**Kick-off memo: robotic lawn mower**

We need a battery mower that keeps a private lawn short by itself inside a buried boundary wire. The customer is a garden brand selling online. Buyers unpack it alone, with no dealer to set it up. Plan for 20,000 a year.

**Work**
- Lawns up to 1,500 m², all of it mown about every two days, running day and night if necessary.
- Cutting width 210 mm. Cutting height set by hand from above, covering at least 30 to 50 mm.
- Banks up to 30 degrees.
- One hour per charge at 90 W average draw, on a 25.9 V nominal supply.

**Docking**
- The charging station is a separate project. The mower enters nose first. The station's head needs an opening of 114 x 23 mm, centred 106 mm above the ground, and supplies 29.4 V at 3 A.

**Size and mass**
- Within 520 x 410 x 270 mm and 11 kg, so that it travels as an ordinary parcel.

**Safety and handling**
- EN 50636-2-107 applies. The mower must notice when it runs into something. Blades must stand still within 2 s of pressing a stop control on top or of lifting the machine.
- People will pick it up by its outer body; that must hold.
- The stop control takes 100 N, any opened cover 20 N at its free edge, and any control that is turned 2 N m.

**Environment**
- Outdoors all season: sun, rain, wet clippings. IPX4.

**Delivery and returns**
- Ready to run from the carton, after a 0.8 m drop in it.
- Owners change blades with a screwdriver. Scuffed outer parts must be replaceable with hand tools, so that returned machines can be sold again.

We do final assembly and testing ourselves. Our usual suppliers cover sheet metal, castings, electronics, machining, plastics, springs, rubber, wire goods, packaging and standard hardware.

The designer's answer:

**What the lawn and the bank ask for**

I budget 9.9 kg, or 97 N. On 30 degrees the mower needs 97 x sin 30 = 49 N of push. On a 210 mm wheel that is 5.1 N m at the axle, before rolling drag.

At 35 rpm such a wheel runs at 0.38 m/s. With a 210 mm cut that sweeps about 290 m² an hour. Recharging 4.4 Ah at 3 A takes 1.5 h, say 2 h with the final taper, so the mower cuts one hour in three. Two days then give about 4,600 m², three passes over 1,500 m². Random driving needs no map but leaves gaps.

A faster wheel would finish sooner, but 60 rpm brings (60/35)² = 2.9 times the energy into every collision. I stay at 35 rpm.

**Two driven wheels and one castor**

A steered axle needs another actuator and cannot turn on the spot in a corner. Two driven rear wheels steer by their speed difference, and a castor carries the nose.

Heights follow from the cut. At the 55 mm top setting, the guard over the blades reaches 72 mm above ground, so the chassis floor lies at 73 mm. The 52 mm gearboxes must clear that floor inside, which puts the axle at 105 mm. A 160 mm wheel would lower axle and floor by 25 mm and cost that much cutting height.

The gearmotors lie on one line across the chassis, tails inward, with 42 mm between them for leads. The cutter sits 103 mm ahead of the axle, the battery ahead of that, and the castor at 264 mm. The guard's edge has a radius of 118 mm but is cut flat at 110 mm in front, because the swivelling castor wheel would strike a full circle.

**Drive torque against a light nose**

Each 24 V brushless motor has a 100:1 planetary gearbox rated at 3 N m. Two give 6.0 N m against 5.1, which leaves about 9 N of push for rolling drag on the steepest bank.

More torque would not help. I estimate the centre of mass 76 mm ahead of the axle and 116 mm up. On the level the weight holds the nose down with 97 x 0.076 = 7.4 N m, so the drivers limit the pair to 6.2 N m and start over 2 s. On the bank the hold falls to 97 x (0.076 cos 30 - 0.011 sin 30) = 5.9 N m.

The wheel is glass-filled PP. A 12 mm shaft with one flat would press on it at about 15 MPa, so a sintered steel hexagon, 20 mm across flats, brings that down to about 4 MPa. Each wheel has two rows of 36 spikes. It is moulded as two pieces, so that each row tapers away from its own parting plane and needs no side cores.

**Cutting without a heavy bar**

A rigid steel bar of 210 x 40 x 3 mm weighs 0.2 kg and stores about 36 J at 3,000 rpm. Three swinging blades of 0.6 mm stainless steel weigh 2.5 g each and carry about 1 J apiece, and they fold back from a stone. Their corners sweep a radius of 105 mm. The guard's comb stands about 8 mm outside them, round the sides and back.

Blades are stamped, hardened and ground on both long edges. Each hangs on a cross-recess M5 screw, with its nut held in a pocket of the blade head, so a screwdriver changes it. With the mower turned over, a loose nut drops 3.3 mm against the guard. A pocket 4 mm deep would then hold only 0.7 mm of it, so the pocket is 6 mm deep and holds 2.7 mm.

**Setting the height from above**

Lifting the whole chassis would move the docking contacts. Instead the cutter motor stands in a cup that slides on two keys. A drum with three lugs works the cup's six-start thread of 36 mm lead, so 300 degrees of knob gives 30 mm of height. A leaf spring clicks into seven notches, 5 mm of cut apart. The knob lies under a lid, away from the blades.

The drum is acetal, which slides on the glass-filled nylon of cup and base. The motor's leads carry slack for the travel.

**A shell that feels knocks and lifts**

A sensing bumper alone would miss lifting. I float the whole shell on four rubber caps, with 6 mm of movement every way in plan and 6 mm upward. Steel spacers and washers then meet hard stops. The 25 mm washers cannot pass the 22 mm holes, so the shell can carry the mower.

A rib under the nose, shaped as a vee, pushes a rocking post on a knock from ahead or from either side, and one microswitch serves all three. A sprung post under the tail senses a lifted shell, and the castor stem drops 6 mm when the nose leaves the ground. The stop button and both lift switches open the drive supply and brake all motors in hardware. A lift must last about a third of a second, so that a bump does not count as one.

**Keeping one room dry**

Tub and middle cover enclose motors, battery and boards. A 3.5 mm silicone cord in a 2.7 mm groove is squeezed by 23%. Lip seals close the motor shafts and plungers; the castor stem has only its bearings' own seals, which leave its sliding fit open. Screws through the wall are sealed one by one or stand inside an O-ring.

The tub is glass-filled PP for stiffness. Cover and shell are ASA for sunlight. At 20,000 a year moulds are justified, so mouldings keep draft and walls of about 3 mm, and most need only a straight pull.

**Supply and wiring**

Fourteen 18650 cells, seven in series, match the station's 29.4 V. They hold 25.9 x 4.4 = 114 Wh. Motors, pack, bearings, shaft seals and switches are bought. Plugs on one board differ, except between left and right: the two drives, and the two boundary sensors. Leads to the cover have slack enough to lift it and unplug them.

**Building and opening it**

The tub takes bearings, charging contacts and gearmotors first, the last from outside. Castor, height base, battery, boards, cutter motor, drum and wheels follow. The cover is completed with its controls and the shell, then closed with twelve screws from below. Lid, guard and blades come last.

**Check against the brief**

- Lawn of 1,500 m² in two days: missed. Three random passes leave about 5% untouched. Lanes steered by gyroscope must replace them, and be tested.
- Staying inside the boundary wire: to be tested, with the two sensors in the nose.
- Cutting width 210 mm: met. Height 30 to 50 mm: met, with 25 to 55 mm.
- 30 degree bank: missed, full torque can tip it backwards. The mower tips at about 33 degrees, and the castor keeps only about 3 N. There is no ballast. The axle must move back into the 50 mm of spare length; how far, and what grip that costs, must be worked out and tested. Rolling drag on turf must be measured too: above 9 N, it takes stronger gearmotors.
- One hour at 90 W and 25.9 V: met on paper, 114/90 = 1.3 h.
- Station opening, 114 x 23 mm at 106 mm: met.
- Size: met, 470 x 367 x 240 mm. Mass: met at the 9.9 kg budget, to be weighed. Below about 8.3 kg, full torque could lift the nose even on the level.
- Noticing a collision: to be tested from the front and sides. Missed from behind, where no switch responds, and for things lower than the bumper's edge at 59 mm. I estimate that the caps absorb under a quarter of the 0.7 J of a head-on knock; the rest reaches the hard stops. The shell must reach down behind wheels and tub, and work a second post and switch there. A child's hand fits under the bumper, so that must reach lower, set back enough to clear the foot of a bank. The comb must close the front too, with the castor further from the blades to make room; the cut may suffer.
- Blades still within 2 s, and EN 50636-2-107: to be tested.
- Carrying by the shell: to be tested; the hard stops at the four mounts take the weight.
- Control loads of 100 N, 20 N and 2 N m: to be tested.
- IPX4: to be tested, once the castor stem has a lip seal.
- Carton drop: to be tested; carton and padding must be designed first.
- Sun and wet clippings: not shown. Cover and shell are ASA, but bumper, wheels, stop button and keypad film need UV-stabilised grades, and a season's clippings must be tried.
- Ready to run: nothing is left to assemble, but whether it still runs after the drop depends on that test.
- Blade change: to be tested, with the mower turned over and the nuts loose.
- Replaceable outer parts: met, but the shell's screws lie inside, so changing it means undoing the height knob's screw, taking off blade head and guard, then opening the sealed cover. The bumper comes off from outside. The lid's screws lie under a stuck-on film, which must then be renewed.

One trade-off remains. The cut ends 78 mm inside the mower's widest point, so a strip along walls stays uncut. May owners trim it by hand?

None of these changes is in the model that follows.

1. Redraw and test drive layout, castor seal, rear sensing and blade guarding, all within 520 mm of length; release waits for these.
2. Try the lanes on a large lawn; release waits for this too.

design.py (build123d, millimetres) builds the pieces and their assembly, and ends with product, the parts list, where each made piece names the folder of its shop programs. Its other words: bodies: what moves as one, the first standing still; joins: how the copies of a body hold; joints: a tree, each at 0 in the pose drawn; stops: copies that meet at the end of a range; couples: gears, screws, belts and cables; followers: pushed along until they touch; rolls: how it runs on the floor; springs: their two ends; cables: drawn only; order: each copy with the way it comes from, and how far; show: about six seconds of the product at work; along: threaded on before the wire is fixed; slings: cloth or cord fast to two bodies; bends: pressed aside as the other moves; yearly: how many are made in a year; spec: the ratings, loads, sizes and flows of such a product; drives: what moves each axis; tools: tool points with their payload. Part 1 of 4:

FILE: design.py
"""Robotic lawn mower, 210 cut. x runs forward from the drive axle, y to the left, z up from the lawn."""
import functools
import math

from build123d import *


def tan(degrees):
    return math.tan(math.radians(degrees))


def polar(r, degrees, about=(0, 0)):
    return about[0] + r * math.cos(math.radians(degrees)), about[1] + r * math.sin(math.radians(degrees))


def both(half):
    """The points of a left half, and their mirror images on the right."""
    return list(half) + [(p[0], -p[1], *p[2:]) for p in half[::-1] if p[1]]


def rect(length, width, at=(0, 0)):
    return [(at[0] + i * length / 2, at[1] + j * width / 2) for i, j in ((1, 1), (-1, 1), (-1, -1), (1, -1))]


WALL = 3  # mouldings in general
DRAFT = 1
AXLE_Z = 105

# ---- Shell
SHELL_WALL = 3.5
DOME_BASE = 40  # the dome's sections stand on this level
DOME = [  # x, half width, top, fullness
    (-116, 110, 181, 3.6), (-108, 133, 198, 3.6), (-96, 151, 214, 3.6), (-78, 179, 225, 3.6), (-50, 224, 231, 3.7),
    (0, 248, 234, 3.9), (60, 234, 229, 4), (130, 196, 219, 4), (190, 178, 203, 4), (240, 173, 185, 3.8),
    (280, 161, 169, 3.5), (309, 138, 153, 3.2), (328, 108, 137, 2.9), (341, 71, 112, 2.6), (349, 35, 80, 2.4)]
SKIRT_Z, BUMPER_TOP = 61, 91
SKIRT_Y, NOSE_X, NOSE_START, NOSE_FULLNESS = 179, 355, 200, 2.42
LEDGE = [(30, 8), (87, 6), (97.5, -7), (104, -42)]  # height, and how far outside the skirt
HOOD_Y, HOOD_BEVEL, HOOD_SINK = 71, 13, 16  # the raised strip down the nose
HOOD_MIDDLE = [(184, 210), (226, 201), (260, 190), (294, 176), (315, 165), (332, 151), (343, 131), (348, 106), (350, 82)]
HOOD_EDGE = [(184, 207), (226, 196), (258, 185), (290, 172), (309, 162), (325, 149), (335, 130), (339, 106), (341, 82)]
BADGE_AT, BADGE_SLOPE = (225, 0, 192), 21  # the recess for the name plate
BADGE = [(0, -53), (92, -44), (92, 44), (0, 53)]
FLANK = [(159, 80), (157, 104), (152, 143), (139, 192), (127, 221), (112, 246)]  # the side scoop's face: y, z
FLANK_SHIFT = [(14, -1), (120, 0), (210, -3), (290, -13)]  # x, and how far the face moves in y
CHEEK_TIP, CHEEK_TOP, CHEEK_SIDE, CHEEK_FOOT = (267, 142, 149), (214, 144, 163), (222, 159, 148), (203, 156, 100)
ARCH_AT, ARCH_R = (8, 101), 113.5
FENDER = [(117, 190), (121.5, 170), (126.5, 150), (134, 124), (144, 104)]  # radius about the arch, y
TAIL_EDGE = [(12, 213), (-47, 206), (-100, 194)]  # the lower edge behind the arch: x, z
WINDOW_AT, WINDOW_SLOPE, WINDOW_DRAFT = (0, 0, 231), 7.4, 27
WINDOW = [(209, 48, 4), (192, 84, 2), (-38, 87, 30), (-63, 66, 22), (-66, 0, 300)]  # left half: x, y, corner radius
WINDOW_LIP = [(225, 181), (60, 216), (-80, 211)]  # the lower edge of the window's rim
SLOT_Z, SLOT_SIZE = 106, (114, 23)  # for the station's contact head

# ---- Bumper
BUMPER_T, BUMPER_LIP, BUMPER_END = 3.5, 2, 122
PLUG_Z, PLUG_HEAD, PLUG_STEM, PLUG_SINK, PLUG_REAR_X, PLUG_FRONT_ANGLE = 75, 18, 6, 0.9, 135, 42

# ---- Tub and middle cover
TUB_WALL, TUB_DRAFT, TUB_Z, RIM_Z, TUB_Y = 3.6, 0.6, 73, 150, 112
FLOOR_Z = TUB_Z + TUB_WALL
TUB_FRONT = 284
TUB_PLAN = [(TUB_FRONT, 62, 24), (232, TUB_Y, 40), (-95, TUB_Y, 7), (-107, 100, 7), (-107, 62, 5), (-104, 52, 5)]
TUB_SIDE = [(-113, 160), (-107.5, 118, 60), (-100, 79, 14), (-52, 79, 20), (-36, TUB_Z, 20), (300, TUB_Z), (300, 160)]
TUNNEL_Y, TUNNEL_X, TUNNEL_Z = 60, -34, 122  # the raised floor between the two rear lobes
FLANGE, FLANGE_UNDER, FLANGE_OVER = 4.4, 6, 3.5
CORD_D, CORD_AT, GROOVE_W, GROOVE_DEPTH = 3.5, 0.6, 4.3, 2.7  # perimeter seal
DECK_Z, DECK_KNEE, DECK_SLOPE = 189, 160, 15
GRIP_X, GRIP_Y = -85, 62  # the hand recess in the tail
GRIP_PAD, GRIP_PAD_Z = (45, 12, 0.25), 167  # the oval that marks the touch sensor
ELECTRODE = (100, 25, 0.1)
TOWERS = both([(266, 42), (216, 95), (140, 95), (43, 97), (-47, 97), (-93.2, 73.5)])  # rim screws
TOWER_BOSS = 16
TUB_RIBS = [72, 118, 165, 192]
CLIPS, CLIP_Z = [(95, 94.5), (178, 94.5)], 102
POWER_AT, USB_AT, PANEL_HOLE = (-91, -30), (-91, 30), 12.2
RAIN_PINS = both([(-53, 9)])

# ---- Console, lid and stop button
CONSOLE = [(72.5, 66), (-44, 66, 17)]
CONSOLE_Z, CONSOLE_DRAFT, PANEL_KNEE, PANEL_SLOPE = 236, 4, 33, 3.5
KEYPAD, KEYPAD_X, KEYPAD_T = (70, 121), -38, 0.2  # along and across; its middle from the knee
SCREEN, SCREEN_X, PANE_T = (32, 63), -37, 1
KEYS, KEY_D = [(-24, 50), (-24, -50), (-52, 50), (-52, -50)], 11
STOP_AT, STOP_SIZE, STOP_TOP, STOP_CAP, STOP_FOOT, STOP_STROKE = (54, -45), (33, 45), 240, 15, 217, 4.5
STOP_FLOOR = STOP_FOOT - STOP_STROKE
STOP_GUIDE = (196.5, 232.5)  # foot and top of the tube under the button's middle
HINGE_POCKET, HINGE_POCKET_AT, HINGE_FLOOR = (35, 73), (55, 19), 204.5
HINGE_X, HINGE_Z, HINGE_PIN, LID_OPEN = 58, 229.5, (3, HINGE_POCKET[1]), 115
NECK, NECK_ARM, LID_LUG = (7, 5.4), (2.3, 8), (3.2, 4.4)  # swan necks: deep and wide; their arms: from and to, behind the axle; lugs: radius and width
LID_ARMS, SADDLES, BLOCK_SCREWS = [-8.4, 46.4], [-4.6, 42.6], [(65.5, 3), (65.5, 35)]
LID = [(74, 66, 0), (175, 62, 10), (188, 41, 14), (191, 0, 340)]
LID_TOP = [(72, 236, 235.5), (98, 230.5, 225), (200, 208, 205)]  # x, height in the middle, height at y = 75
LID_FACET, LID_WALL, LID_Z, LID_BLEND = 30, 2.5, 191, 1.5
BLOCK_POST, LABEL = 226, (30, 68, 0.3)  # a film hides the fixing block's screws
CATCH_AT, CATCH_Z, MAGNET = (174, 0), 202, (6, 3)

# ---- Drive wheels
WHEEL_Y, WHEEL_W, RIM_R, SPIKES = 122, 50, 90, 36
SPIKE_ROOT, SPIKE_TIP, SPIKE_PHASE = (10, 8), (4.6, 6), 0  # round the wheel, along the axle
STUD_ROOT, STUD_TIP, STUD_R = (6, 15), (3.6, 13), 97  # the low row between them
SPIKE_CORE = both([(RIM_R + 8, 1), (RIM_R + 0.6, 2)])  # each spike is cored from behind
WHEEL_PARTING, RING_W, RING_ROW = 41.5, 26, 9
DISC_Z, DISC_T, HUB_Z, HUB_D = 33, 3.5, 5, 29
DRIVER_FLATS = 20  # a steel hexagon spreads the torque of the shaft's flat into the hub
RIB_PHASE, RING_POST = 15, 16
RING_SCREWS = [polar(74, RIB_PHASE + 60 * k) for k in range(6)]
SPOKES, SPOKE_PHASE, FACE_R, FACE_Z, FACE_T, POCKET_DEPTH = 5, 273, 86.4, 50.5, 2.5, 3
SLOT_POCKET = both([(82, 8, 2), (46, 11.5, 3), (32, 0, 3)])
FAN_POCKET = both([(86, 0, 70), (76, 30, 3), (40, 9.5, 8), (27, 0, 2)])
FACE_SCREWS = [polar(62, 36 + 72 * k) for k in range(SPOKES)]
CAP_D, CAP_SEAT, CAP_H = 46, 36, 3
CAP_COLLAR, CAP_FINGER, CAP_BARB = 7, (9, 1.3), 0.5

# ---- Wheel drives: 24 V brushless motor, 42 across, with its driver and a three-stage 100:1 planetary gearbox
GEARBOX, MOTOR_CAN, GEAR_PILOT, SHAFT_D, SHAFT_FLAT = (52, 44), (42, 45), (25, 2.5), 12, 5
SHAFT_L = WHEEL_Y + DISC_Z + DISC_T - TUB_Y
GEAR_SCREWS = [polar(21, 45 + 90 * k) for k in range(4)]
END_CAP, END_CAP_T, END_CAP_RIM = (72, 64), 4, 8
CAP_BOLTS = rect(56, 42)
OIL_SEAL, CAP_RING = (12, 22, 7), (55, 2)
CRADLES = [(74, GEARBOX[0]), (36, MOTOR_CAN[0])]  # y, and the diameter that lies there
RIVET_NUT, RIVET_HEAD = (6, 16), (7, 0.5)  # M4, closed end: body and head
POWER_RUN = [(62, 77, 144), (122, 77, 138)]  # where the power leads pass the height unit

# ---- Castor
CASTOR_X, TRAIL, CASTOR_R, CASTOR_W, CASTOR_POSE = 264, 17, 28, 33, 131
BEARING, TOWER_TOP = (8, 22, 7), 104  # 608-2RS
CASTOR_DROP = 6  # its stem slides down this far when the nose leaves the ground
FORK_TOP, FORK_GAP, FORK_BOSS_Z, SLEEVE_D = 70, 35, 56, 10

# ---- Cutter: heights from the blades' underside
CUTTER_X, CUT_R, CUT_HEIGHT, CUT_RANGE = 103, 105, 50, (25, 55)
BLADE, BLADE_HOLE, BLADE_EYE, BLADE_BEVEL, BLADE_R = (35, 18, 0.6), 7.3, 7.5, 20, CUT_R - 28
BLADE_PIVOTS = [polar(BLADE_R, 120 * k) for k in range(3)]
HEAD_R, HEAD_Z, HEAD_T, HEAD_HUB = 88, 1.3, 3.2, (6, 13)
SHIELD_R, SHIELD_FRONT, SHIELD_Z, SHIELD_T, SHIELD_RIM = 118, 110, 14, 3, 8  # its front is flat, to clear the castor
TOOTH, TEETH_Z, TOOTH_PITCH = (4.6, 6), -3, 7.5
CUTTER_SEAL, SEAT_SPIGOT = (12, 22, 4), (27, 5, 18)  # the spigot that holds the seal and centres the shield: outside, length, mouth
CUTTER_MOTOR, CUTTER_PILOT, CUTTER_SHAFT = (57, 68), (22, 2.5), (12, 10, 8)
MOTOR_SCREWS, SHIELD_SCREWS = [[polar(20, start + 120 * k) for k in range(3)] for start in (30, 90)]

# ---- Height unit: a six-start thread lifts the motor seat 30 in 300 degrees
SEAT_R, SEAT_H, SEAT_KEY = 38, 98, (6, 43, 52, 46)  # key: width, from, to, reach
SEAT_WINDOW, SEAT_CABLE = (20, 10), 47  # the motor's plugs pass through it
SEAT_Z = CUT_HEIGHT + SHIELD_Z + SHIELD_T
LEAD, STARTS, CREST_R, RIDGE, THREAD_FROM = 36, 6, 40.4, (3.7, 0.9), 53
RIDGE_Z = 66.2  # the ridge that rests on the left lug, above the seat's foot
BASE_BORE, BASE_TOP, BASE_FLANGE_Z = 42, 125, 87
WIPER_FLANGE, WIPER_LIP, WIPER_PRESS = (41.5, 46, 3), 0.85, 0.4  # the floor seal: radii and height of its clamped flange; its free lip
BASE_SCREWS = [polar(55, 45 + 90 * k) for k in range(4)]
DRUM_TOP, WHEEL_R, WHEEL_H = 169, 66, 10
LUGS, LUG_ARC, LUG_POINT, LUG_PLAY = 3, 36, 7, 0.4
HOLD_DOWNS, HOLD_DOWN_ARC = (35, 110, 250, 325), 14
DRUM_SCREWS = [polar(57, 22.5 + 45 * k) for k in range(8)]
DETENTS, DETENT_STEP, DRIVE_SOCKET = 7, 50, (34, 12)
LOCK, LOCK_ANGLE, LOCK_Y, LOCK_Z, LOCK_HOLES = (0.5, 8), 90, 65.5, 180.3, [31, 41]
LOCK_BEND, LOCK_PRELOAD, NOTCH_DEPTH = 2, 0.7, 2.5
KNOB_D, KNOB_STEM, KNOB_TOP, COLLAR_Z = 56, 37, 212, 197
KNOB_RING, MOTOR_RING = (37, 2), (48, 1.5)  # O-rings: bore and cord

# ---- Shell mounts and sensing posts
MOUNTS, STEP_Z, WELL_Z, CAP_TOP, CAP_OD = both([(178, 89), (-76, 89)]), 176, 169, 185, 28
CAP_FLANGE, CLAMP_RING, CLAMP_EAR, CLAMP_EAR_T, CLAMP_ANGLE = (32, 5), (36, 6.2), 21, 3.6, 40
CAP_CONE = (9, 1.8)  # its rise from wall to hub, and its thickness along the axis
MOUNT_SLEEVE, MOUNT_SPACER = (5.3, 8, 10), (5.3, 10, 15)  # bore, outside, length
DISC_WASHER, MOUNT_WASHER = (5.3, 30, 1.5), (5.3, 25, 1.5)  # above the cap, and under the cover
SPACER_Z = CAP_TOP - MOUNT_SLEEVE[2] - MOUNT_SPACER[2]
BUMP, SHELL_RISE = 6, WELL_Z - WALL - SPACER_Z  # the shell's float at each mount: every way in plan, and upward
TAIL_LIFT = round(math.degrees(math.atan(SHELL_RISE / (MOUNTS[0][0] - MOUNTS[1][0] + MOUNT_WASHER[1] / 2))), 2)
POST_X, PLATFORM_Z = 242, 160
ROCKER_Z, ROCKER_TOP, ROCKER_FOOT, ROCKER_T, TRUNNION = 154.65, 175.5, 123.5, 4.5, (4.5, 24)
ROCKER_NOSE, LOST_MOTION = 3, 1  # the shell moves this far before it meets the nose
VEE_ANGLE, VEE_HALF, VEE_WING = 35, 6, 14  # the shell's rib, which turns a knock from either side into a push on the nose
POST_SEAT_Z, POST_SEAT_SCREWS, RETURN_Z, RETURN_WALL = 129, both([(POST_X, 26)]), 141, 258
LIFT_AT, LIFT_HEAD, LIFT_TOP, LIFT_GUIDE, POST_RISE = (-71, 0), (22, 2.5), 208, (DECK_Z - WALL, 203.5), 6.5
STEM_D, STEM_PLAY, STEM_DRAFT, STEM_SEAL, STEM_INSERT = 8.2, 0.25, 0.52, (8, 12, 3), (3, 4, 5.7)  # of the stop button and the lift post
CAM_D, CAM_PILOT, CAM_DWELL, CAM_RAMP, CAM_L = 12, 6, 2.5, 3.3, 9.5  # the lever lies on the pilot when free, and never leaves the cam
CAM_LAP = 1.5  # how far a lever that is held in laps the dwell
SWITCH, SWITCH_PITCH, SWITCH_HINGE, LEVER, LEVER_SLOPE = (19.8, 10.2, 6.4), 9.5, (-8.6, 7.6), (16, 0.3, 3.6), 12.5
SWITCH_TAGS = {"COM": -8, "NO": 0.8, "NC": 8}  # common, normally open, normally closed
LEVER_PRESSED, LEVER_TOUCH = 12.5, 14.5  # degrees in when held: 7.75 from the holes, where the switch works at 8.8 +-0.8; where a post meets it

# ---- Battery and charging contacts
BATTERY, BATTERY_X, PAD_T = (68, 132, 39), 192, 3  # fourteen 18650 cells, 7S2P
STRAP_W, STRAP_SCREWS, STRAP_EAR_Z = 44, both([(BATTERY_X, 78)]), 89
BLOCK, BLOCK_EARS = (41, 92, 26), rect(48, 38)
GROMMET_Y, GROMMET_Z, GROMMET_HOLE = 22, SLOT_Z + 1, 13  # the hole passes the charging plug
STRIP_BUSH = (3.2, 5, WALL)  # carries the clamp load and the current through the block's wall
CHARGE_LEAD, LEAD_PITCH = 2.2, 3.4
STRIP, STRIP_BEND, STRIP_SCREW_Y, STRIP_PATH = (0.4, 12), 0.8, 13, [(7, 0), (20, 0), (24, 4), (41, 4)]

# ---- Boards: middle, underside height, size, screws and sockets (name, kind, x, y, turn)
BOARD_T = 1.6
MAIN_AT, MAIN_SIZE, MAIN_HOLES = (-45, 0, 137), (70, 150), both([(6, 58), (-30, 58)])
MAIN_SOCKETS = [
    ("J1", "VH4", 28, 50, 90), ("J2", "VH2", 28, 66, 90), ("J3", "XH7", 28, 17, 90), ("J4", "XH7", 28, -17, 90),
    ("J5", "VH3", 28, -64, 90), ("J6", "PH2", 28, -48, 90), ("J7", "XH6", -28, 0, 90), ("J8", "XH8", -28, -23, 90),
    ("J9", "XH2", -28, -42, 90), ("J11", "PH3", -28, 18, 90), ("J13", "PH4", -28, 44, 90), ("J14", "XH4", -14, 69, 0),
    ("J15", "XH4", -22, -69, 0), ("J16", "XH5", -4, -69, 0)]
DRIVER_AT, DRIVER_SIZE, DRIVER_HOLES = (93, -79, 88), (76, 46), rect(68, 38)
DRIVER_SOCKETS = [("J1", "VH2", 21, -17.5, 0), ("J2", "VH3", 31.5, 0, 90), ("J3", "XH6", -19, -18, 0), ("J4", "XH5", -33, 0, 90)]
DISPLAY_AT, DISPLAY_SIZE, DISPLAY_HOLES = (-5, 0, 220.4), (62, 116), both([(25, 41), (-25, 41)])
DISPLAY_SOCKET, LCD = (-25, 0), (38, 70, 7)
SENSOR_AT, SENSOR_SIZE, SENSOR_HOLES = [(244, 60, 88), (244, -60, 88)], (24, 36), [(7, 13), (7, -13)]
SENSOR_SOCKET = (-7.5, 0)
TOUCH_AT, TOUCH_SIZE, TOUCH_HOLES = (-68, -38, 175), (20, 44), both([(0, 17)])
TOUCH_SOCKET, TOUCH_PAD = (5, 0), (-7, 7)
JST = {"VH": (3.96, 3.9, 8.5, 16, 10), "XH": (2.5, 4.9, 5.8, 10, 3), "PH": (2, 3.9, 4.5, 8, 2)}  # pitch, length beyond the pins, depth, height, amps
PLUGS = ["VH2", "VH3", "VH4", "XH2", "XH4", "XH5", "XH6", "XH7", "XH8", "PH2", "PH3", "PH4"]  # on one board, only left and right share a plug


# ---------------------------------------------------------------- drawing aids

def outline(corners, r=0, grow=0, z=0):
    """A closed outline through corners (x, y) or (x, y, radius), set out by grow all round."""
    points = [Vector(c[0], c[1], z) for c in corners]
    turn = math.copysign(1, sum(a.cross(b).Z for a, b in zip(points, points[1:] + points[:1])))
    bends = []
    for k, p in enumerate(points):
        a, b = (p - points[k - 1]).normalized(), (points[(k + 1) % len(points)] - p).normalized()
        angle = math.atan2(a.cross(b).Z, a.dot(b))
        mitre = Vector(a.Y + b.Y, -a.X - b.X).normalized() * turn
        p = p + mitre * (grow / math.cos(angle / 2))
        radius = corners[k][2] if len(corners[k]) > 2 else r
        radius = radius and max(radius + grow * turn * math.copysign(1, angle), 0.3)
        leg, rise = radius * abs(math.tan(angle / 2)), radius * (1 / math.cos(angle / 2) - 1)
        bends.append((p - a * leg, p + (b - a).normalized() * rise, p + b * leg) if radius else (p,))
    edges = []
    for bend, following in zip(bends, bends[1:] + bends[:1]):
        edges += [Edge.make_three_point_arc(*bend)] if len(bend) == 3 else []
        edges.append(Edge.make_line(bend[-1], following[0]))
    return Wire(edges)


def drafted(corners, z0, z1, r=0, grow=0, draft=DRAFT, on=Plane.XY):
    """A block on the outline at z0 that narrows toward z1 by its draft."""
    wires = [outline(corners, r, grow, z0), outline(corners, r, grow - abs(z1 - z0) * tan(draft), z1)]
    return Solid.make_loft([on * w for w in wires], ruled=True)


def slab(profile, y0, y1, r=0, grow=0):
    """A side profile (x, z) drawn out from y0 to y1."""
    return Solid.extrude(Plane.XZ.offset(-y0) * Face(outline(profile, r, grow)), (0, y1 - y0, 0))


def turned(profile, at=(0, 0), arc=360):
    """A profile (radius, z) revolved about the upright through at."""
    return Solid.revolve(Plane.XZ * Face(outline(profile)), arc, Axis.Z).translate((at[0], at[1], 0))


def peg(at, d, z0, z1, draft=0.6):
    """A round boss or hole, d across at z0, that narrows toward z1 by its draft."""
    return turned([(0, z0), (d / 2, z0), (d / 2 - abs(z1 - z0) * tan(draft), z1), (0, z1)], at)


def pilot(at, screw, z0, z1):
    """The cored hole for a thread-forming screw that enters at z0, with its lead-in."""
    way, r = math.copysign(1, z1 - z0), round(0.39 * screw, 2)
    return turned([(0, z0 - way), (r + 0.4, z0 - way), (r + 0.4, z0), (r, z0 + 0.4 * way), (r - abs(z1 - z0) * tan(0.6), z1), (0, z1)], at)


def rib(a, b, t, z0, z1):
    """A rib from a to b, t thick at its root z0."""
    across = Vector(a[1] - b[1], b[0] - a[0]).normalized() * (t / 2)
    return drafted([(p[0] + s * across.X, p[1] + s * across.Y) for p, s in ((a, 1), (b, 1), (b, -1), (a, -1))], z0, z1, draft=0.6)


def pair(solid):
    return [solid, solid.mirror(Plane.XZ)]


def around(solid, count, start=0):
    return [solid.rotate(Axis.Z, start + k * 360 / count) for k in range(count)]


def set_in(points, depth):
    """An open curve's points, moved square to it toward its right-hand side."""
    moved = []
    for k, p in enumerate(points):
        a, b = points[max(k - 1, 0)], points[min(k + 1, len(points) - 1)]
        run = math.dist(a, b)
        moved.append((p[0] + depth * (b[1] - a[1]) / run, p[1] - depth * (b[0] - a[0]) / run))
    return moved


def closed_curve(curve, corners):
    """A smooth curve through points, closed by straight lines over corners."""
    path = [curve[-1], *corners, curve[0]]
    spline = Edge.make_spline([Vector(p) for p in curve], parameters=list(range(len(curve))))
    return Wire([spline, *(Edge.make_line(a, b) for a, b in zip(path, path[1:]))])


# ---------------------------------------------------------------- shell and bumper
# Each body takes a depth: 0 gives the outer skin, its wall's thickness the room inside it.

def dome(depth, stations=34, steps=24):
    spine = Edge.make_spline([Vector(row[:3]) for row in DOME])

    def point(at, angle):
        a, b = next(((a, b) for a, b in zip(DOME, DOME[1:]) if at.X <= b[0]), DOME[-2:])
        n = a[3] + (b[3] - a[3]) * (at.X - a[0]) / (b[0] - a[0])
        c, s = math.cos(angle), math.sin(angle)
        r = (abs(c) ** n + abs(s) ** n) ** (-1 / n)
        return Vector(at.X, at.Y * r * c, DOME_BASE + (at.Z - DOME_BASE) * r * s)

    wires = []
    for k in range(stations):
        at, ahead = spine.position_at(k / (stations - 1)), spine.tangent_at(k / (stations - 1))
        row = []
        for angle in (math.pi * i / steps for i in range(steps + 1)):
            along = point(at + ahead, angle) - point(at - ahead, angle)
            outward = (point(at, angle + 0.01) - point(at, angle - 0.01)).cross(along).normalized()
            row.append(point(at, angle) - outward * depth)
        if k in (0, stations - 1):
            row = [Vector(row[steps // 2].X, p.Y, p.Z) for p in row]
        wires.append(closed_curve(row, []))
    return Solid.make_loft(wires)


def nose_point(angle, grow, z):
    """A point of the skirt's plan: angle 0 is the tip of the nose, 90 where the straight side begins."""
    c, s = polar(1, angle)
    r = (abs(c) ** NOSE_FULLNESS + abs(s) ** NOSE_FULLNESS) ** (-1 / NOSE_FULLNESS)
    return Vector(NOSE_START + (NOSE_X - NOSE_START + grow) * r * c, (SKIRT_Y + grow) * r * s, z)


def skirt(levels, back):
    """The skirt's plan from x = back to the nose, through levels (z, how far outside the skirt)."""
    wires = []
    for z, grow in levels:
        nose = [nose_point(a, grow, z) for a in range(-90, 91, 10)]
        ends = [nose[-1], Vector(back, nose[-1].Y, z), Vector(back, nose[0].Y, z), nose[0]]
        bow = Edge.make_spline(nose, [Vector(1, 0, 0), Vector(-1, 0, 0)])
        wires.append(Wire([bow, *(Edge.make_line(a, b) for a, b in zip(ends, ends[1:]))]))
    return Solid.make_loft(wires, ruled=True)


def skirt_at(z, depth=0):
    return z, -depth - (z - SKIRT_Z) * tan(DRAFT)


def hood(depth):
    def side_profile(points, y, sink):
        curve = [(x, y, z) for x, z in set_in(points, sink)]
        return closed_curve(curve, [(points[0][0] - 10, y, points[-1][1] - 4)])

    edge = HOOD_Y - depth / 3
    crown = Solid.make_loft([side_profile(HOOD_EDGE, -edge, depth), side_profile(HOOD_MIDDLE, 0, depth), side_profile(HOOD_EDGE, edge, depth)])
    bevel = Solid.make_loft([side_profile(HOOD_EDGE, edge, depth), side_profile(HOOD_EDGE, edge + HOOD_BEVEL, depth + HOOD_SINK)], ruled=True)
    return crown.fuse(*pair(bevel))


def scoop(depth):
    """What the left side scoop takes out of the dome, between the cheek and the fender."""
    face = set_in(FLANK, -depth)
    flank = Solid.make_loft([closed_curve([(x, y + shift, z) for y, z in face], [(x, 270, face[-1][1]), (x, 270, face[0][1])]) for x, shift in FLANK_SHIFT])
    cheek = Solid.make_box(220, 220, 220, Plane((120, 80, 40)))
    for third, way in ((CHEEK_TIP, 1), (CHEEK_FOOT, -1)):
        top = Vector(CHEEK_TOP)
        normal = (Vector(third) - top).cross(Vector(CHEEK_SIDE) - top).normalized() * way
        cheek = cheek.split(Plane(top - normal * depth, z_dir=normal), Keep.BOTTOM)
    profile = [(r - depth, y, 0) for r, y in FENDER]
    fender = Solid.revolve(Face(closed_curve(profile, [(0, FENDER[-1][1], 0), (0, FENDER[0][1], 0)])), 360, Axis.Y)
    fender = fender.rotate(Axis.Y, 150).translate((ARCH_AT[0], 0, ARCH_AT[1]))
    return flank.cut(cheek).cut(fender)


def badge_recess(depth):
    floor = Plane(BADGE_AT).rotated((0, BADGE_SLOPE, 0))
    mouth = [(x + (-12 if x == 0 else 22), y + math.copysign(13, y)) for x, y in BADGE]
    wires = [outline(BADGE, 9, depth / 2, -depth), outline(mouth, 12, depth / 2, 20 - depth)]
    return Solid.make_loft([floor * w for w in wires], ruled=True)


def window(depth):
    rim = Plane(WINDOW_AT).rotated((0, WINDOW_SLOPE, 0))
    return drafted(both(WINDOW), 14, -26, grow=14 * tan(WINDOW_DRAFT) + depth * 1.1, draft=WINDOW_DRAFT, on=rim)


def under_window_lip(rise=0):
    a, b, c = [Vector(x, -120, z + rise) for x, z in WINDOW_LIP]
    ends = [c, Vector(c.X, -120, 150), Vector(a.X, -120, 150), a]
    side = Wire([Edge.make_three_point_arc(a, b, c), *(Edge.make_line(p, q) for p, q in zip(ends, ends[1:]))])
    return Solid.extrude(Face(side), (0, 240, 0))


def under_shell():
    """All that lies below the shell's lower edge: skirt, wheel arch and tail."""
    front, middle, top = [polar(ARCH_R, a, ARCH_AT) for a in (3, 45, 85)]
    path = [top, *TAIL_EDGE, (-200, TAIL_EDGE[-1][1]), (-200, -20), (450, -20), (450, SKIRT_Z), (front[0] + 1.5, SKIRT_Z), front]
    side = Wire([Edge.make_three_point_arc(front, middle, top), *(Edge.make_line(a, b) for a, b in zip(path, path[1:]))])
    return Solid.extrude(Plane.XZ.offset(280) * Face(side), (0, 560, 0))


def nose_slot(reach=30):
    return drafted(rect(*SLOT_SIZE, (0, SLOT_Z)), NOSE_X + reach, NOSE_X - 36, SLOT_SIZE[1] / 2 - 0.5, (reach + 14) * tan(2), 2, Plane.YZ)


@functools.cache
def skin(depth):
    with BuildPart() as body:
        add(dome(depth))
        add(hood(depth))
        add(pair(scoop(depth)), mode=Mode.SUBTRACT)
        add(skirt([(z - depth * 0.9, grow - depth / 3) for z, grow in LEDGE], ARCH_AT[0] + ARCH_R - 20))
        add(skirt([skirt_at(50, depth), skirt_at(250, depth)], -130), mode=Mode.INTERSECT)
        add(badge_recess(depth), mode=Mode.SUBTRACT)
    return body.part


def plug_places():
    """The four plugs on the skirt's face, z outward."""
    places = []
    grow = skirt_at(PLUG_Z)[1]
    for side in (1, -1):
        a, p, b = [nose_point(side * PLUG_FRONT_ANGLE + step, grow, PLUG_Z) for step in (-1, 0, 1)]
        places.append(Plane(p, z_dir=(b - a).cross(Vector(0, 0, 1))).location)
        places.append(Plane((PLUG_REAR_X, side * (SKIRT_Y + grow), PLUG_Z), z_dir=(0, side, 0)).location)
    return places


def shell_room(depth):
    return skin(depth).cut(window(depth).cut(under_window_lip()))


def gusset(at, turn, root, tip, z0, z1):
    """A rib through at, root long at z0 and tip long at z1."""
    wires = [outline(rect(root, 2.4), z=z0), outline(rect(tip, 2.4 - 2 * abs(z1 - z0) * tan(0.6)), z=z1)]
    return Solid.make_loft(wires, ruled=True).rotate(Axis.Z, turn).translate((*at, 0))


def shell_fittings():
    """Bosses for the four mounts, the vee that pushes the rocking post and the cross that holds the lift post down."""
    foot = CAP_TOP + DISC_WASHER[2]
    bosses = []
    for at in MOUNTS:
        bore = turned([(0, foot - 1), (3, foot - 1), (3, foot + 8), (2.7, foot + 8), (2.3, foot + 47), (0, foot + 47)], at)  # takes an M5 heat-set insert
        gussets = [gusset(at, turn, 46, 10.6, foot + 45, foot + 3) for turn in (0, 90) if at[0] < 0]
        bosses.append((peg(at, 11.8, foot + 46, foot) + gussets).cut(bore))
    apex = POST_X + ROCKER_NOSE + LOST_MOTION + ROCKER_T / 2 / math.cos(math.radians(VEE_ANGLE))
    face = [(apex, 0), (apex - VEE_HALF * tan(VEE_ANGLE), VEE_HALF), (apex - VEE_HALF * tan(VEE_ANGLE), VEE_WING)]
    vee = drafted(both(face + [(x + 2.2, y) for x, y in face[::-1]]), ROCKER_TOP - 4.5, ROCKER_TOP + 14, draft=-0.6)
    return [*bosses, vee, *[gusset(LIFT_AT, turn, 14, 6, LIFT_TOP + 19, LIFT_TOP) for turn in (0, 90)]]


@functools.cache
def shell_as_moulded():
    with BuildPart() as shell:
        add(skin(0))
        add(under_shell().cut(*shell_fittings()), mode=Mode.SUBTRACT)
        add(shell_room(SHELL_WALL).cut(*shell_fittings()), mode=Mode.SUBTRACT)
        add([window(0), nose_slot()], mode=Mode.SUBTRACT)
    return shell.part


def make_shell():
    with BuildPart() as shell:
        add(shell_as_moulded())
        with Locations(*plug_places()):
            Cylinder(PLUG_STEM / 2, 4 * WALL, mode=Mode.SUBTRACT)
    return shell.part


def bumper_band(depth=0):
    """The bumper's outer body, with its upper and lower edges rounded off."""
    foot, t = SKIRT_Z - BUMPER_LIP, BUMPER_T
    levels = [(foot, -t + 1.2), (SKIRT_Z - 0.5, -t), (BUMPER_TOP - 1.5, -t), (BUMPER_TOP, -t + 1.5)]
    return skirt([skirt_at(z, d + depth) for z, d in levels], BUMPER_END)


def bumper_as_moulded():
    with BuildPart() as bumper:
        add(bumper_band())
        add(skirt([skirt_at(SKIRT_Z - BUMPER_LIP - 1, -0.03), skirt_at(BUMPER_TOP + 1, -0.03)], 100), mode=Mode.SUBTRACT)
        split(bisect_by=Plane((BUMPER_END + 1, 0, SKIRT_Z), z_dir=(1, 0, -tan(DRAFT))), keep=Keep.TOP)
        add([place * peg((0, 0), PLUG_HEAD + 0.3, BUMPER_T - PLUG_SINK, BUMPER_T + 1, -30) for place in plug_places()], mode=Mode.SUBTRACT)
    return bumper.part


def make_bumper():
    with BuildPart() as bumper:
        add(bumper_as_moulded())
        with Locations(*plug_places()):
            Cylinder(PLUG_STEM / 2, 4 * WALL, mode=Mode.SUBTRACT)
    return bumper.part


def make_bumper_plug():
    seat, r, back = BUMPER_T - PLUG_SINK, PLUG_STEM / 2, -SHELL_WALL - 0.15
    with BuildPart() as plug:
        with BuildSketch(Plane.XZ):
            with BuildLine():
                Polyline((0, seat + 2.2), (0, back - 4), (r - 1, back - 4), (r + 0.7, back - 0.6), (r + 0.7, back), (r, back), (r, seat), (PLUG_HEAD / 2, seat), (PLUG_HEAD / 2, seat + 1.2))
                TangentArc((0, seat + 2.2), (PLUG_HEAD / 2, seat + 1.2), tangent=(1, 0))
            make_face()
        revolve()
    return plug.part


# ---------------------------------------------------------------- tub and middle cover

def on_board(at, points):
    return [(at[0] + p[0], at[1] + p[1]) for p in points]


def deck_at(x):
    return DECK_Z - max(x - DECK_KNEE, 0) * tan(DECK_SLOPE)


def inside_wall(z):
    """How far the tub's inner face lies behind its pads at the height z."""
    return TUB_WALL + (RIM_Z - z) * tan(TUB_DRAFT)


def tower_roof(at):
    """The cover's underside above a rim screw; the rearmost two stand under the steps."""
    return (STEP_Z if at[0] < MOUNTS[1][0] else deck_at(at[0] + 4)) - WALL


def tower_top(at):
    return tower_roof(at) - TOWER_BOSS


def side_plane(side):
    """On the tub's motor pad, z outward along the axle, y up."""
    return Plane((0, side * TUB_Y, AXLE_Z), x_dir=(-side, 0, 0), z_dir=(0, side, 0))


NOSE_PLANE = Plane((TUB_FRONT, 0, SLOT_Z), x_dir=(0, 1, 0), z_dir=(1, 0, 0))


@functools.cache
def tub_body(depth):
    with BuildPart() as body:
        add(drafted(both(TUB_PLAN), RIM_Z + depth, 60, grow=-depth + depth * tan(TUB_DRAFT), draft=TUB_DRAFT))
        add(slab(TUB_SIDE, -130, 130, grow=-depth), mode=Mode.INTERSECT)
        tunnel = rect(100, 2 * TUNNEL_Y, (TUNNEL_X - 50, 0))
        add(drafted(tunnel, 60, TUNNEL_Z + depth, 6, depth + 0.9), mode=Mode.SUBTRACT)
    return body.part


def tower(at, depth):
    """A screw tower, cored from below: depth 0 is its bore, 1 its outside."""
    top = tower_top(at) - TUB_WALL * (1 - depth)
    return peg(at, 9 + 4.8 * depth + 2 * (top - 60) * tan(0.55), 60, top, 0.55)


def floor_bosses():
    """Place, height and screw of each boss that stands on the floor."""
    bosses = [(p, BASE_FLANGE_Z, 3.5) for p in on_board((CUTTER_X, 0), BASE_SCREWS)]
    bosses += [(p, STRAP_EAR_Z, 3.5) for p in STRAP_SCREWS] + [(p, CLIP_Z, 2.9) for p in CLIPS]
    for at, holes in [(DRIVER_AT, DRIVER_HOLES), (MAIN_AT, MAIN_HOLES), *((at, SENSOR_HOLES) for at in SENSOR_AT)]:
        bosses += [(p, at[2], 2.9) for p in on_board(at, holes)]
    return bosses


def tub_side_holes(side):
    """Motor bore and rivet nut holes, as the side cores form them."""
    r = GEARBOX[0] / 2 + 0.15  # centres the gearbox
    bore = turned([(0, 1), (r + 0.6, 1), (r + 0.6, 0), (r + 0.06, -0.6), (r, -6), (0, -6)])
    holes = [bore] + [peg(p, RIVET_NUT[0], 1, -6, 0) for p in CAP_BOLTS]
    return [side_plane(side) * h for h in holes]


def tub_nose_holes():
    holes = [peg(at, RIVET_NUT[0], 1, -5, 0) for at in BLOCK_EARS] + [peg((GROMMET_Y, GROMMET_Z - SLOT_Z), GROMMET_HOLE, 1, -5, 0.6)]
    return [NOSE_PLANE * h for h in holes]


def make_tub():
    seat = BEARING[1] / 2 - 0.04  # a light press fit, as moulded
    with BuildPart() as tub:
        add(tub_body(0))
        add(drafted(both(TUB_PLAN), RIM_Z, RIM_Z - FLANGE_UNDER, grow=FLANGE))
        add([side_plane(s) * drafted(rect(END_CAP[0] + 2, END_CAP[1] - 1, (0, 0.4)), -2, 0, 5, draft=3) for s in (1, -1)])  # motor pads
        add(NOSE_PLANE * drafted(rect(BLOCK[1] + 4, BLOCK[2] + 26), -2, 0, 4, draft=3))
        add(tub_body(TUB_WALL), mode=Mode.SUBTRACT)
        groove = drafted(both(TUB_PLAN), RIM_Z + 1, RIM_Z - GROOVE_DEPTH, grow=CORD_AT + GROOVE_W / 2)
        add(groove.cut(drafted(both(TUB_PLAN), RIM_Z - 4, RIM_Z + 2, grow=CORD_AT - GROOVE_W / 2)), mode=Mode.SUBTRACT)

        inside = [rib((x, TUB_Y - 9), (x, TUB_Y - 1.8), 2.6, FLOOR_Z - 1, RIM_Z - 8) for x in TUB_RIBS]
        inside += [rib((x, y + 5.5), (x, TUB_Y - 1.8), 2.6, FLOOR_Z + (4 if x < 0 else -1), RIM_Z - 8) for x, y in TOWERS if y > 90]
        inside += [rib((-0.45 * d, y), (0.45 * d, y), 2.6, FLOOR_Z - 1, AXLE_Z - 0.29 * d).cut(side_plane(1) * peg((0, 0), d + 0.3, 0, -110, 0)) for y, d in CRADLES]
        inside += [rib((CASTOR_X, seat + 2), (TOWERS[0][0], TOWERS[0][1] - 5.5), 2.6, FLOOR_Z - 1, TOWER_TOP - 6)]
        add([r for left in inside for r in pair(left)])
        add([tower(at, 1) & tub_body(1).fuse(peg(at, 20, RIM_Z, DECK_Z)) for at in TOWERS])
        add([tower(at, 0) for at in TOWERS], mode=Mode.SUBTRACT)
        pocket = rect(BATTERY[0], BATTERY[1], (BATTERY_X, 0))
        add(drafted(pocket, FLOOR_Z - 1, FLOOR_Z + 9, 2, 2.9).cut(drafted(pocket, FLOOR_Z + 10, FLOOR_Z - 2, 2, 0.6)))
        bosses = [(p, TUNNEL_Z + TUB_WALL if p[0] < 0 else FLOOR_Z, top, d) for p, top, d in floor_bosses()]
        add([peg(p, 2 * d + 0.6, root - 1, top) for p, root, top, d in bosses])
        add([pilot(p, d, top, root) for p, root, top, d in bosses], mode=Mode.SUBTRACT)
        add(peg((CASTOR_X, 0), 2 * seat + 6, FLOOR_Z - 1, TOWER_TOP))
        add(rib((BATTERY_X + BATTERY[0] / 2 + 2, 0), (TUB_FRONT - 2.5, 0), 2.6, FLOOR_Z - 1, FLOOR_Z + 8))
        add([peg(at, 5.7, FLOOR_Z - 1, CASTOR_SWITCH_Z) for at in switch_screws(CASTOR_SWITCH)])
        add([rib(at, (CASTOR_X, 0), 2.4, FLOOR_Z - 1, TOWER_TOP - 2) for at in switch_screws(CASTOR_SWITCH)])
        add([pilot(at, 2.2, CASTOR_SWITCH_Z, CASTOR_SWITCH_Z - 8) for at in switch_screws(CASTOR_SWITCH)], mode=Mode.SUBTRACT)
        bore = [(0, TUB_Z - 1), (seat + 0.5, TUB_Z - 1), (seat + 0.5, TUB_Z), (seat, TUB_Z + 0.5), (seat, TUB_Z + BEARING[2]), (seat - 1, TUB_Z + BEARING[2]),
                (seat - 1.2, TOWER_TOP - BEARING[2]), (seat, TOWER_TOP - BEARING[2]), (seat, TOWER_TOP - 0.5), (seat + 0.5, TOWER_TOP), (0, TOWER_TOP)]
        add(turned(bore, (CASTOR_X, 0)), mode=Mode.SUBTRACT)

        add(peg((CUTTER_X, 0), 2 * WIPER_FLANGE[0], FLOOR_Z + 1, TUB_Z - 1, 2), mode=Mode.SUBTRACT)
        add([peg(at, PANEL_HOLE, TUNNEL_Z - 1, TUNNEL_Z + 5, 0) for at in (POWER_AT, USB_AT)], mode=Mode.SUBTRACT)
        add([peg(at, 4.5, tower_top(at) - 5, tower_top(at) + 1, 0) for at in TOWERS], mode=Mode.SUBTRACT)
        add([*tub_side_holes(1), *tub_side_holes(-1), *tub_nose_holes()], mode=Mode.SUBTRACT)
    return tub.part


PANEL = Plane((PANEL_KNEE, 0, CONSOLE_Z)).rotated((0, -PANEL_SLOPE, 0))  # the keypad's face


def console(depth):
    plan, rise = both([(CONSOLE[0][0] + 30, CONSOLE[0][1], 0), *CONSOLE[1:]]), CONSOLE_Z - DECK_Z + 6
    with BuildPart() as body:
        add(drafted(plan, DECK_Z - 6, CONSOLE_Z + 5, grow=rise * tan(CONSOLE_DRAFT) - depth, draft=CONSOLE_DRAFT))
        top = [(-70, CONSOLE_Z - (PANEL_KNEE + 70) * tan(PANEL_SLOPE)), (PANEL_KNEE, CONSOLE_Z, 20), (120, CONSOLE_Z), (120, 100), (-70, 100)]
        add(slab(top, -90, 90, grow=-depth), mode=Mode.INTERSECT)
        if not depth:
            rim = [e for e in body.edges() if e.bounding_box().min.Z > CONSOLE_Z - 8 and (abs(e.center().Y) > 1 or e.center().X < 0)]
            chamfer(rim, 1.5)
        split(bisect_by=Plane((CONSOLE[0][0] - depth, 0, CONSOLE_Z), z_dir=(1, 0, tan(0.6))), keep=Keep.BOTTOM)
    return body.part


def hinge_pocket(depth):
    return drafted(rect(HINGE_POCKET[0] + 20, HINGE_POCKET[1], (HINGE_POCKET_AT[0] + 10, HINGE_POCKET_AT[1])), CONSOLE_Z + 2, HINGE_FLOOR - depth, 4, depth + 0.3, 0.6)


def stop_pocket(depth):
    corners = rect(STOP_SIZE[0] + 20, STOP_SIZE[1] + 20, (STOP_AT[0] + 10, STOP_AT[1] - 10))
    return drafted(corners, CONSOLE_Z + 2, STOP_FLOOR - depth, 2, depth + 0.8, 0.6)


@functools.cache
def cover_body(depth):
    plan = [*TUB_PLAN[:4], (TUB_PLAN[4][0], GRIP_Y, 4), (GRIP_X, GRIP_Y, 5)]
    with BuildPart() as body:
        add(drafted(both(plan), RIM_Z + 1 - depth, DECK_Z - depth, grow=-depth, draft=1.5))
        split(bisect_by=Plane((DECK_KNEE, 0, DECK_Z)).rotated((0, DECK_SLOPE, 0)).offset(-depth), keep=Keep.BOTTOM)
        for x, y in MOUNTS:
            step = rect(80, 60, (x + math.copysign(17.5, x), y + math.copysign(8, y)))
            add(drafted(step, DECK_Z + 1, STEP_Z - depth, 8, depth, 2), mode=Mode.SUBTRACT)
            add(peg((x, y), CAP_OD + 0.2 + 1.5 * depth, STEP_Z + 1, WELL_Z - depth), mode=Mode.SUBTRACT)
        add(drafted(rect(70, 110, (POST_X + 17, 0)), DECK_Z, PLATFORM_Z - depth, 8, depth + 2, 4), mode=Mode.SUBTRACT)
        add(console(depth).cut(hinge_pocket(depth), stop_pocket(depth)))
        add(peg((CUTTER_X, 0), KNOB_STEM + 7.6 - 7 * depth / WALL, DECK_Z - 4, COLLAR_Z + depth))
    return body.part


GRIP = Plane((GRIP_X + (GRIP_PAD_Z - RIM_Z - 1) * tan(1.5), 0, GRIP_PAD_Z), x_dir=(0, 1, 0), z_dir=(1, 0, -tan(1.5)))  # on the hand recess's wall, z inward


def switch_place(axis, r, facing, z):
    """A microswitch that faces that way (degrees) with its lever's middle at z, and is held in by a round of radius r about axis."""
    x, y = polar(LEVER_TOUCH, LEVER_SLOPE - LEVER_PRESSED, SWITCH_HINGE)
    return Location((*axis, z - SWITCH[2] / 2), facing - 90) * Location((-x, -y - LEVER[1] / 2 - r - 0.02, 0))

def switch_screws(place):
    return [tuple((place * Location((s * SWITCH_PITCH / 2, 0, 0))).position)[:2] for s in (1, -1)]


def switch_top(place):
    return place.position.Z + SWITCH[2]


LIFT_CAM_Z, CASTOR_CAM_Z = LIFT_GUIDE[0] - POST_RISE, TOWER_TOP + CASTOR_DROP  # the cams' wide ends
HELD = CAM_DWELL - CAM_LAP + LEVER[2] / 2  # from there to the middle of a lever that is held in
STOP_SWITCH = switch_place(STOP_AT, CAM_D / 2, 0, STOP_GUIDE[0] - CAM_DWELL - CAM_RAMP - LEVER[2] / 2)
BUMP_SWITCH = switch_place((POST_X, 0), ROCKER_T / 2, 0, POST_SEAT_Z - SWITCH[2] / 2)
LIFT_SWITCH = switch_place(LIFT_AT, CAM_D / 2, 270, LIFT_CAM_Z - HELD)
CASTOR_SWITCH = switch_place((CASTOR_X, 0), CAM_D / 2, 90, CASTOR_CAM_Z + HELD)
CASTOR_SWITCH_Z = CASTOR_SWITCH.position.Z
STOP_LEVER = 1.1  # degrees in, on the cam's pilot
# The two plungers: place, the root of the stem, and the guide's foot, floor and top
PLUNGERS = [(STOP_AT, STOP_TOP - 2.2, STOP_GUIDE[0], STOP_FLOOR, STOP_GUIDE[1]), (LIFT_AT, LIFT_TOP - LIFT_HEAD[1], LIFT_GUIDE[0], DECK_Z, LIFT_GUIDE[1])]


def guide_bore(at, root, foot, top):
    """Follows the stem's draft, with the lip ring's seat at its top."""
    _, outside, t = STEM_SEAL
    bore = peg(at, STEM_D + STEM_PLAY, root, foot - 1, STEM_DRAFT)
    return bore.fuse(turned([(0, top - t), (outside / 2, top - t), (outside / 2, top - 0.3), (outside / 2 + 0.3, top), (0, top)], at)).split(Plane.XY.offset(top), Keep.BOTTOM)


def clamp_turn(mount):
    """One ear of a clamp ring points at the cover's nearest corner."""
    return math.copysign(CLAMP_ANGLE, mount[0] * mount[1])


CLAMP_SCREWS = [polar(s * CLAMP_EAR, clamp_turn(mount), mount) for mount in MOUNTS for s in (1, -1)]


def roof_bosses():
    """Place, root, end and screw of each boss that hangs inside the cover."""
    bosses = [(at, tower_roof(at), tower_top(at), 4.2) for at in TOWERS]
    bosses += [(p, CONSOLE_Z - (PANEL_KNEE - p[0]) * tan(PANEL_SLOPE) - WALL, DISPLAY_AT[2] + BOARD_T, 2.9) for p in on_board(DISPLAY_AT, DISPLAY_HOLES)]
    bosses += [(p, DECK_Z - WALL, TOUCH_AT[2] + BOARD_T, 2.9) for p in on_board(TOUCH_AT, TOUCH_HOLES)]
    bosses += [(p, PLATFORM_Z - WALL, PLATFORM_Z - WALL - 11, 3.5) for p in POST_SEAT_SCREWS]
    bosses += [(p, roof - WALL, switch_top(switch), 2.2) for switch, roof in ((STOP_SWITCH, STOP_FLOOR), (LIFT_SWITCH, DECK_Z)) for p in switch_screws(switch)]
    bosses += [((CUTTER_X + x, LOCK_Y), DECK_Z - WALL, LOCK_Z + LOCK[0], 2.2) for x in LOCK_HOLES]
    return bosses


def make_middle_cover():
    with BuildPart() as cover:
        add(cover_body(0))
        add(drafted(both(TUB_PLAN), RIM_Z, RIM_Z + FLANGE_OVER, grow=FLANGE))
        add(cover_body(WALL), mode=Mode.SUBTRACT)

        add([peg(p, 2 * d + 0.6, root + (2.2 if p[0] > DECK_KNEE + 50 and d > 4 else 1), end) for p, root, end, d in roof_bosses()])
        add([pilot(p, d, end, root + (0.3 if d > 3 else 1.4)) for p, root, end, d in roof_bosses()], mode=Mode.SUBTRACT)
        add([peg(p, 6.2, STEP_Z - 1, STEP_Z - 9.5) for p in CLAMP_SCREWS])
        add([pilot(p, 2.9, STEP_Z, STEP_Z - 7.2) for p in CLAMP_SCREWS], mode=Mode.SUBTRACT)
        add([peg(at, MOUNT_SPACER[1] + 2 * BUMP, WELL_Z + 0.01, WELL_Z - WALL - 0.01, 0) for at in MOUNTS], mode=Mode.SUBTRACT)  # the shell's stops
        with BuildSketch(GRIP):
            SlotOverall(*GRIP_PAD[:2])
        extrude(amount=-GRIP_PAD[2], taper=60)

        # keypad seat, screen and keys
        add(drafted(rect(*KEYPAD, (KEYPAD_X, 0)), 1, -KEYPAD_T, 9, 0.4, 8, PANEL), mode=Mode.SUBTRACT)
        add(drafted(rect(*SCREEN, (SCREEN_X, 0)), 1, -KEYPAD_T - PANE_T, 1, 3.4, 8, PANEL), mode=Mode.SUBTRACT)
        add(drafted(rect(*SCREEN, (SCREEN_X, 0)), 1, -WALL - 0.5, 1, 0.6, 8, PANEL), mode=Mode.SUBTRACT)
        add([PANEL * peg(at, KEY_D + 1.2, 0, -WALL - 0.1, 5) for at in KEYS], mode=Mode.SUBTRACT)

        # guides of the stop button and the lift post, lid hinge saddles and catch
        add(peg(STOP_AT, CAM_D + 0.4, STOP_FLOOR - 1, STOP_GUIDE[0]))
        for at, root, foot, floor, top in PLUNGERS:
            add(peg(at, STEM_SEAL[1] + 3.8, floor - 1, top))
            add(guide_bore(at, root, foot, top), mode=Mode.SUBTRACT)
        for y in SADDLES:
            add(rib((HINGE_X - 5, y), (HINGE_X + 5, y), 3.2, HINGE_FLOOR - 1, HINGE_Z + 0.5))
            add(slab(rect(HINGE_PIN[0] + 0.1, 10, (HINGE_X, HINGE_Z + 5 - HINGE_PIN[0] / 2)), y - 2, y + 2, HINGE_PIN[0] / 2), mode=Mode.SUBTRACT)
        add([peg(at, 6.6, HINGE_FLOOR - 1, BLOCK_POST) for at in BLOCK_SCREWS])
        add([rib((HINGE_POCKET_AT[0] - 19, y), (HINGE_POCKET_AT[0] - 14, y), 2.2, HINGE_FLOOR - 1, CONSOLE_Z - 2.5) for _, y in BLOCK_SCREWS])  # the fixing block rests on these
        add([pilot(at, 2.9, BLOCK_POST, HINGE_FLOOR + 1) for at in BLOCK_SCREWS], mode=Mode.SUBTRACT)
        add(peg(CATCH_AT, MAGNET[0] + 4.6, deck_at(CATCH_AT[0]) - 1.5, CATCH_Z))
        add(magnet_seat(CATCH_Z, deck_at(CATCH_AT[0]) + 1), mode=Mode.SUBTRACT)

        # height knob: bore with the O-ring's seat, stop ribs and the ticks for each 5 mm of cut
        add([peg((CUTTER_X, 0), d, COLLAR_Z + 4, z, 0) for d, z in ((KNOB_STEM + 0.5, DECK_Z - 5), (KNOB_STEM + 1.65 * KNOB_RING[1], COLLAR_Z - 2.8))], mode=Mode.SUBTRACT)
        add([rib(polar(KNOB_STEM / 2 + 2, a, (CUTTER_X, 0)), polar(KNOB_D / 2 - 2.8, a, (CUTTER_X, 0)), 2.4, DECK_Z - 1, DECK_Z + 3) for a in (156, -156)])
        ends = [[polar(WHEEL_R - 1.8, a + s * HOLD_DOWN_ARC / 2, (CUTTER_X, 0)) for s in (1, -1)] for a in HOLD_DOWNS]
        add([rib(a, b, 2.4, DECK_Z - WALL + 0.2, DRUM_TOP + WHEEL_H + 0.5) for a, b in ends])  # hold the drum down, and bridge its notches
        ticks = [rib((KNOB_D / 2 + 2, 0), (KNOB_D / 2 + 4.5, 0), 1.2, DECK_Z + 1, DECK_Z - 0.5).rotate(Axis.Z, -150 + k * DETENT_STEP) for k in range(DETENTS)]
        add([t.translate((CUTTER_X, 0, 0)) for t in ticks], mode=Mode.SUBTRACT)

        # the rocking post's hole with its boot's collar, and the rain pins
        add(peg((POST_X, 0), 17, PLATFORM_Z - 1, PLATFORM_Z + 2.5))
        add([peg((POST_X, 0), 13, PLATFORM_Z + 3, PLATFORM_Z), peg((POST_X, 0), 11, PLATFORM_Z + 1, PLATFORM_Z - WALL - 1, 0)], mode=Mode.SUBTRACT)
        add([peg(at, 3.1, DECK_Z + 1, DECK_Z - WALL - 1, 0) for at in RAIN_PINS], mode=Mode.SUBTRACT)
    return cover.part


def magnet_seat(face, floor):
    r, step = MAGNET[0] / 2 + 0.08, face + math.copysign(MAGNET[1], floor - face)
    return turned([(0, face), (r, face), (r, step), (r - 0.5, step), (r - 0.7, floor), (0, floor)], CATCH_AT)


def make_perimeter_seal():
    path = outline(both(TUB_PLAN), grow=CORD_AT, z=0)
    with BuildPart() as seal:
        with BuildSketch(Plane(path.position_at(0), z_dir=path.tangent_at(0))):
            Circle(CORD_D / 2)
        sweep(path=path)
    return seal.part


# ---------------------------------------------------------------- lid, stop button and keypad

LID_BACK = Plane((LID[0][0], 0, HINGE_Z), z_dir=(1, 0, -tan(0.6)))


def lid_body(depth):
    sections = []
    for x, middle, side in LID_TOP:
        across = [(75, 180), (75, side - depth), (LID_FACET, middle - depth), (-LID_FACET, middle - depth), (-75, side - depth), (-75, 180)]
        sections.append(Wire.make_polygon([(x, y, z) for y, z in across]))
    plan = both([(40, *LID[0][1:]), *LID[1:]])
    wall = drafted(plan, LID_Z - depth, CONSOLE_Z + 2, grow=2 - depth + depth * tan(3), draft=3)
    body = (wall & Solid.make_loft(sections, ruled=True)).solid()
    if depth:
        return body
    roof = [f for f in body.faces() if f.normal_at().Z > 0.7]
    rim = [e for e in Shell(roof).edges() if sum(e in f.edges() for f in roof) == 1 and e.center().X > LID_TOP[0][0] + 1]
    return body.fillet(LID_BLEND, rim)


def neck_y(lug):
    """Each swan neck lies outboard of its lug, so that the mould draws both."""
    return lug + math.copysign((LID_LUG[1] + NECK[1]) / 2, lug - HINGE_POCKET_AT[1])


def lid_neck(y, half=NECK[1] / 2):
    """A swan neck that reaches under the fixing block; the face of its arm, behind the axle, stops the open lid on that block."""
    near, far, (front, back) = LID[0][0] - HINGE_X, LID[0][0] - HINGE_X + NECK[0], NECK_ARM
    with BuildPart() as neck:
        with BuildSketch(Plane.XZ.offset(-y)):
            with BuildLine():
                RadiusArc((near, 0), (0, -near), near)
                Polyline((0, -near), (-front, -near), (-front - 0.2, 0), (-back, 0), (0.3 - back, -far), (0, -far))
                RadiusArc((0, -far), (far, 0), -far)
                Polyline((far, 0), (far + 0.1, 2.6), (near + 0.1, 3.6), (near, 0))
            make_face()
        extrude(amount=half, both=True)
        add(drafted(rect(60, 2 * half, (0, y)), 4, -far - 1, draft=0.6), mode=Mode.INTERSECT)
    return neck.part.translate((HINGE_X, 0, HINGE_Z))


def lid_lug(y):
    """The lug on the axle at y, with its web to the swan neck's arm."""
    (front, back), (r, wide) = NECK_ARM, LID_LUG
    side = [(HINGE_X - back + 0.2, HINGE_Z - r), (HINGE_X + r, HINGE_Z - r, r - 0.1), (HINGE_X + r, HINGE_Z + r, r - 0.1), (HINGE_X - back + 0.3, HINGE_Z + r)]
    lug = [slab(side, y - wide, y + wide) & drafted(rect(30, wide, (HINGE_X, y)), HINGE_Z, HINGE_Z + s * (r + 1), draft=0.6) for s in (1, -1)]
    web = rect(back - front - 0.5, wide + 1, (HINGE_X - (front + back) / 2, y + math.copysign(0.5, neck_y(y) - y)))
    return drafted(web, HINGE_Z, HINGE_Z - 18, draft=0.6).fuse(*lug)


def lid_as_moulded():
    with BuildPart() as lid:
        add(lid_body(0))
        add(lid_body(LID_WALL), mode=Mode.SUBTRACT)
        split(bisect_by=LID_BACK, keep=Keep.TOP)
        add([s for y in LID_ARMS for s in (lid_neck(neck_y(y)), lid_lug(y))])
        add(peg(CATCH_AT, MAGNET[0] + 4.4, CATCH_Z + 13, CATCH_Z) & lid_body(1))
        add(magnet_seat(CATCH_Z, CATCH_Z + 8.5), mode=Mode.SUBTRACT)
    return lid.part


def make_lid():
    with BuildPart() as lid:
        add(lid_as_moulded())
        with Locations(*[Location((HINGE_X, y, HINGE_Z), (90, 0, 0)) for y in LID_ARMS]):
            Cylinder(HINGE_PIN[0] / 2 + 0.05, 6, mode=Mode.SUBTRACT)
    return lid.part


def make_fixing_block():
    """Closes the hinge pocket, and holds the axle in its saddles."""
    under = CONSOLE_Z - 2.5
    with BuildPart() as block:
        add(drafted(rect(HINGE_POCKET[0] - 0.6, HINGE_POCKET[1] - 0.4, (HINGE_POCKET_AT[0] - 0.1, HINGE_POCKET_AT[1])), under, CONSOLE_Z, 4))
        add([peg(at, 10.6, under + 1, BLOCK_POST, 1) for at in BLOCK_SCREWS])
        add([h for at in BLOCK_SCREWS for h in (peg(at, 6.6, CONSOLE_Z + 1, BLOCK_POST + 2.5, 1), peg(at, 3.2, CONSOLE_Z, HINGE_FLOOR, 0))], mode=Mode.SUBTRACT)
        add(drafted(rect(*LABEL[:2], HINGE_POCKET_AT), CONSOLE_Z - LABEL[2], CONSOLE_Z + 1, 3, 0.2, -5), mode=Mode.SUBTRACT)
        add([rib((HINGE_X - 3, y), (HINGE_X + 3, y), 2, under + 1, HINGE_Z + HINGE_PIN[0] / 2) for y in SADDLES])
    return block.part


def make_cover_film():
    with BuildPart() as film:
        with BuildSketch():
            RectangleRounded(*LABEL[:2], 3)
        extrude(amount=LABEL[2])
    return film.part


def stop_body(depth):
    cap = drafted(rect(*STOP_SIZE, STOP_AT), STOP_TOP - STOP_CAP + depth / 2, STOP_TOP - depth, 2.5, -depth, 1.5)
    if depth:
        return drafted(rect(*STOP_SIZE, STOP_AT), STOP_FOOT - 1, STOP_TOP - depth, 2.5, -depth - 0.6, 0.6)
    cap = cap.fillet(2, cap.edges().group_by(Axis.Z)[-1])
    return cap.fuse(drafted(rect(*STOP_SIZE, STOP_AT), STOP_TOP - STOP_CAP + 1, STOP_FOOT, 2.5, -0.9))


def stem(at, root, end):
    """A plunger's hollow stem; its end takes an M3 heat-set insert for the cam's screw."""
    _, seat, deep = STEM_INSERT
    bore = peg(at, seat, end - 1, end + deep, 0).fuse(peg(at, seat - 0.4, end + deep - 1, root, STEM_DRAFT))
    return peg(at, STEM_D + 2 * tan(STEM_DRAFT), root + 1, end, STEM_DRAFT).cut(bore)


def make_stop_button():
    at, root, foot, _, _ = PLUNGERS[0]
    with BuildPart() as button:
        add(stop_body(0))
        add(stop_body(STOP_TOP - root), mode=Mode.SUBTRACT)
        add(stem(at, root, foot))
    return button.part
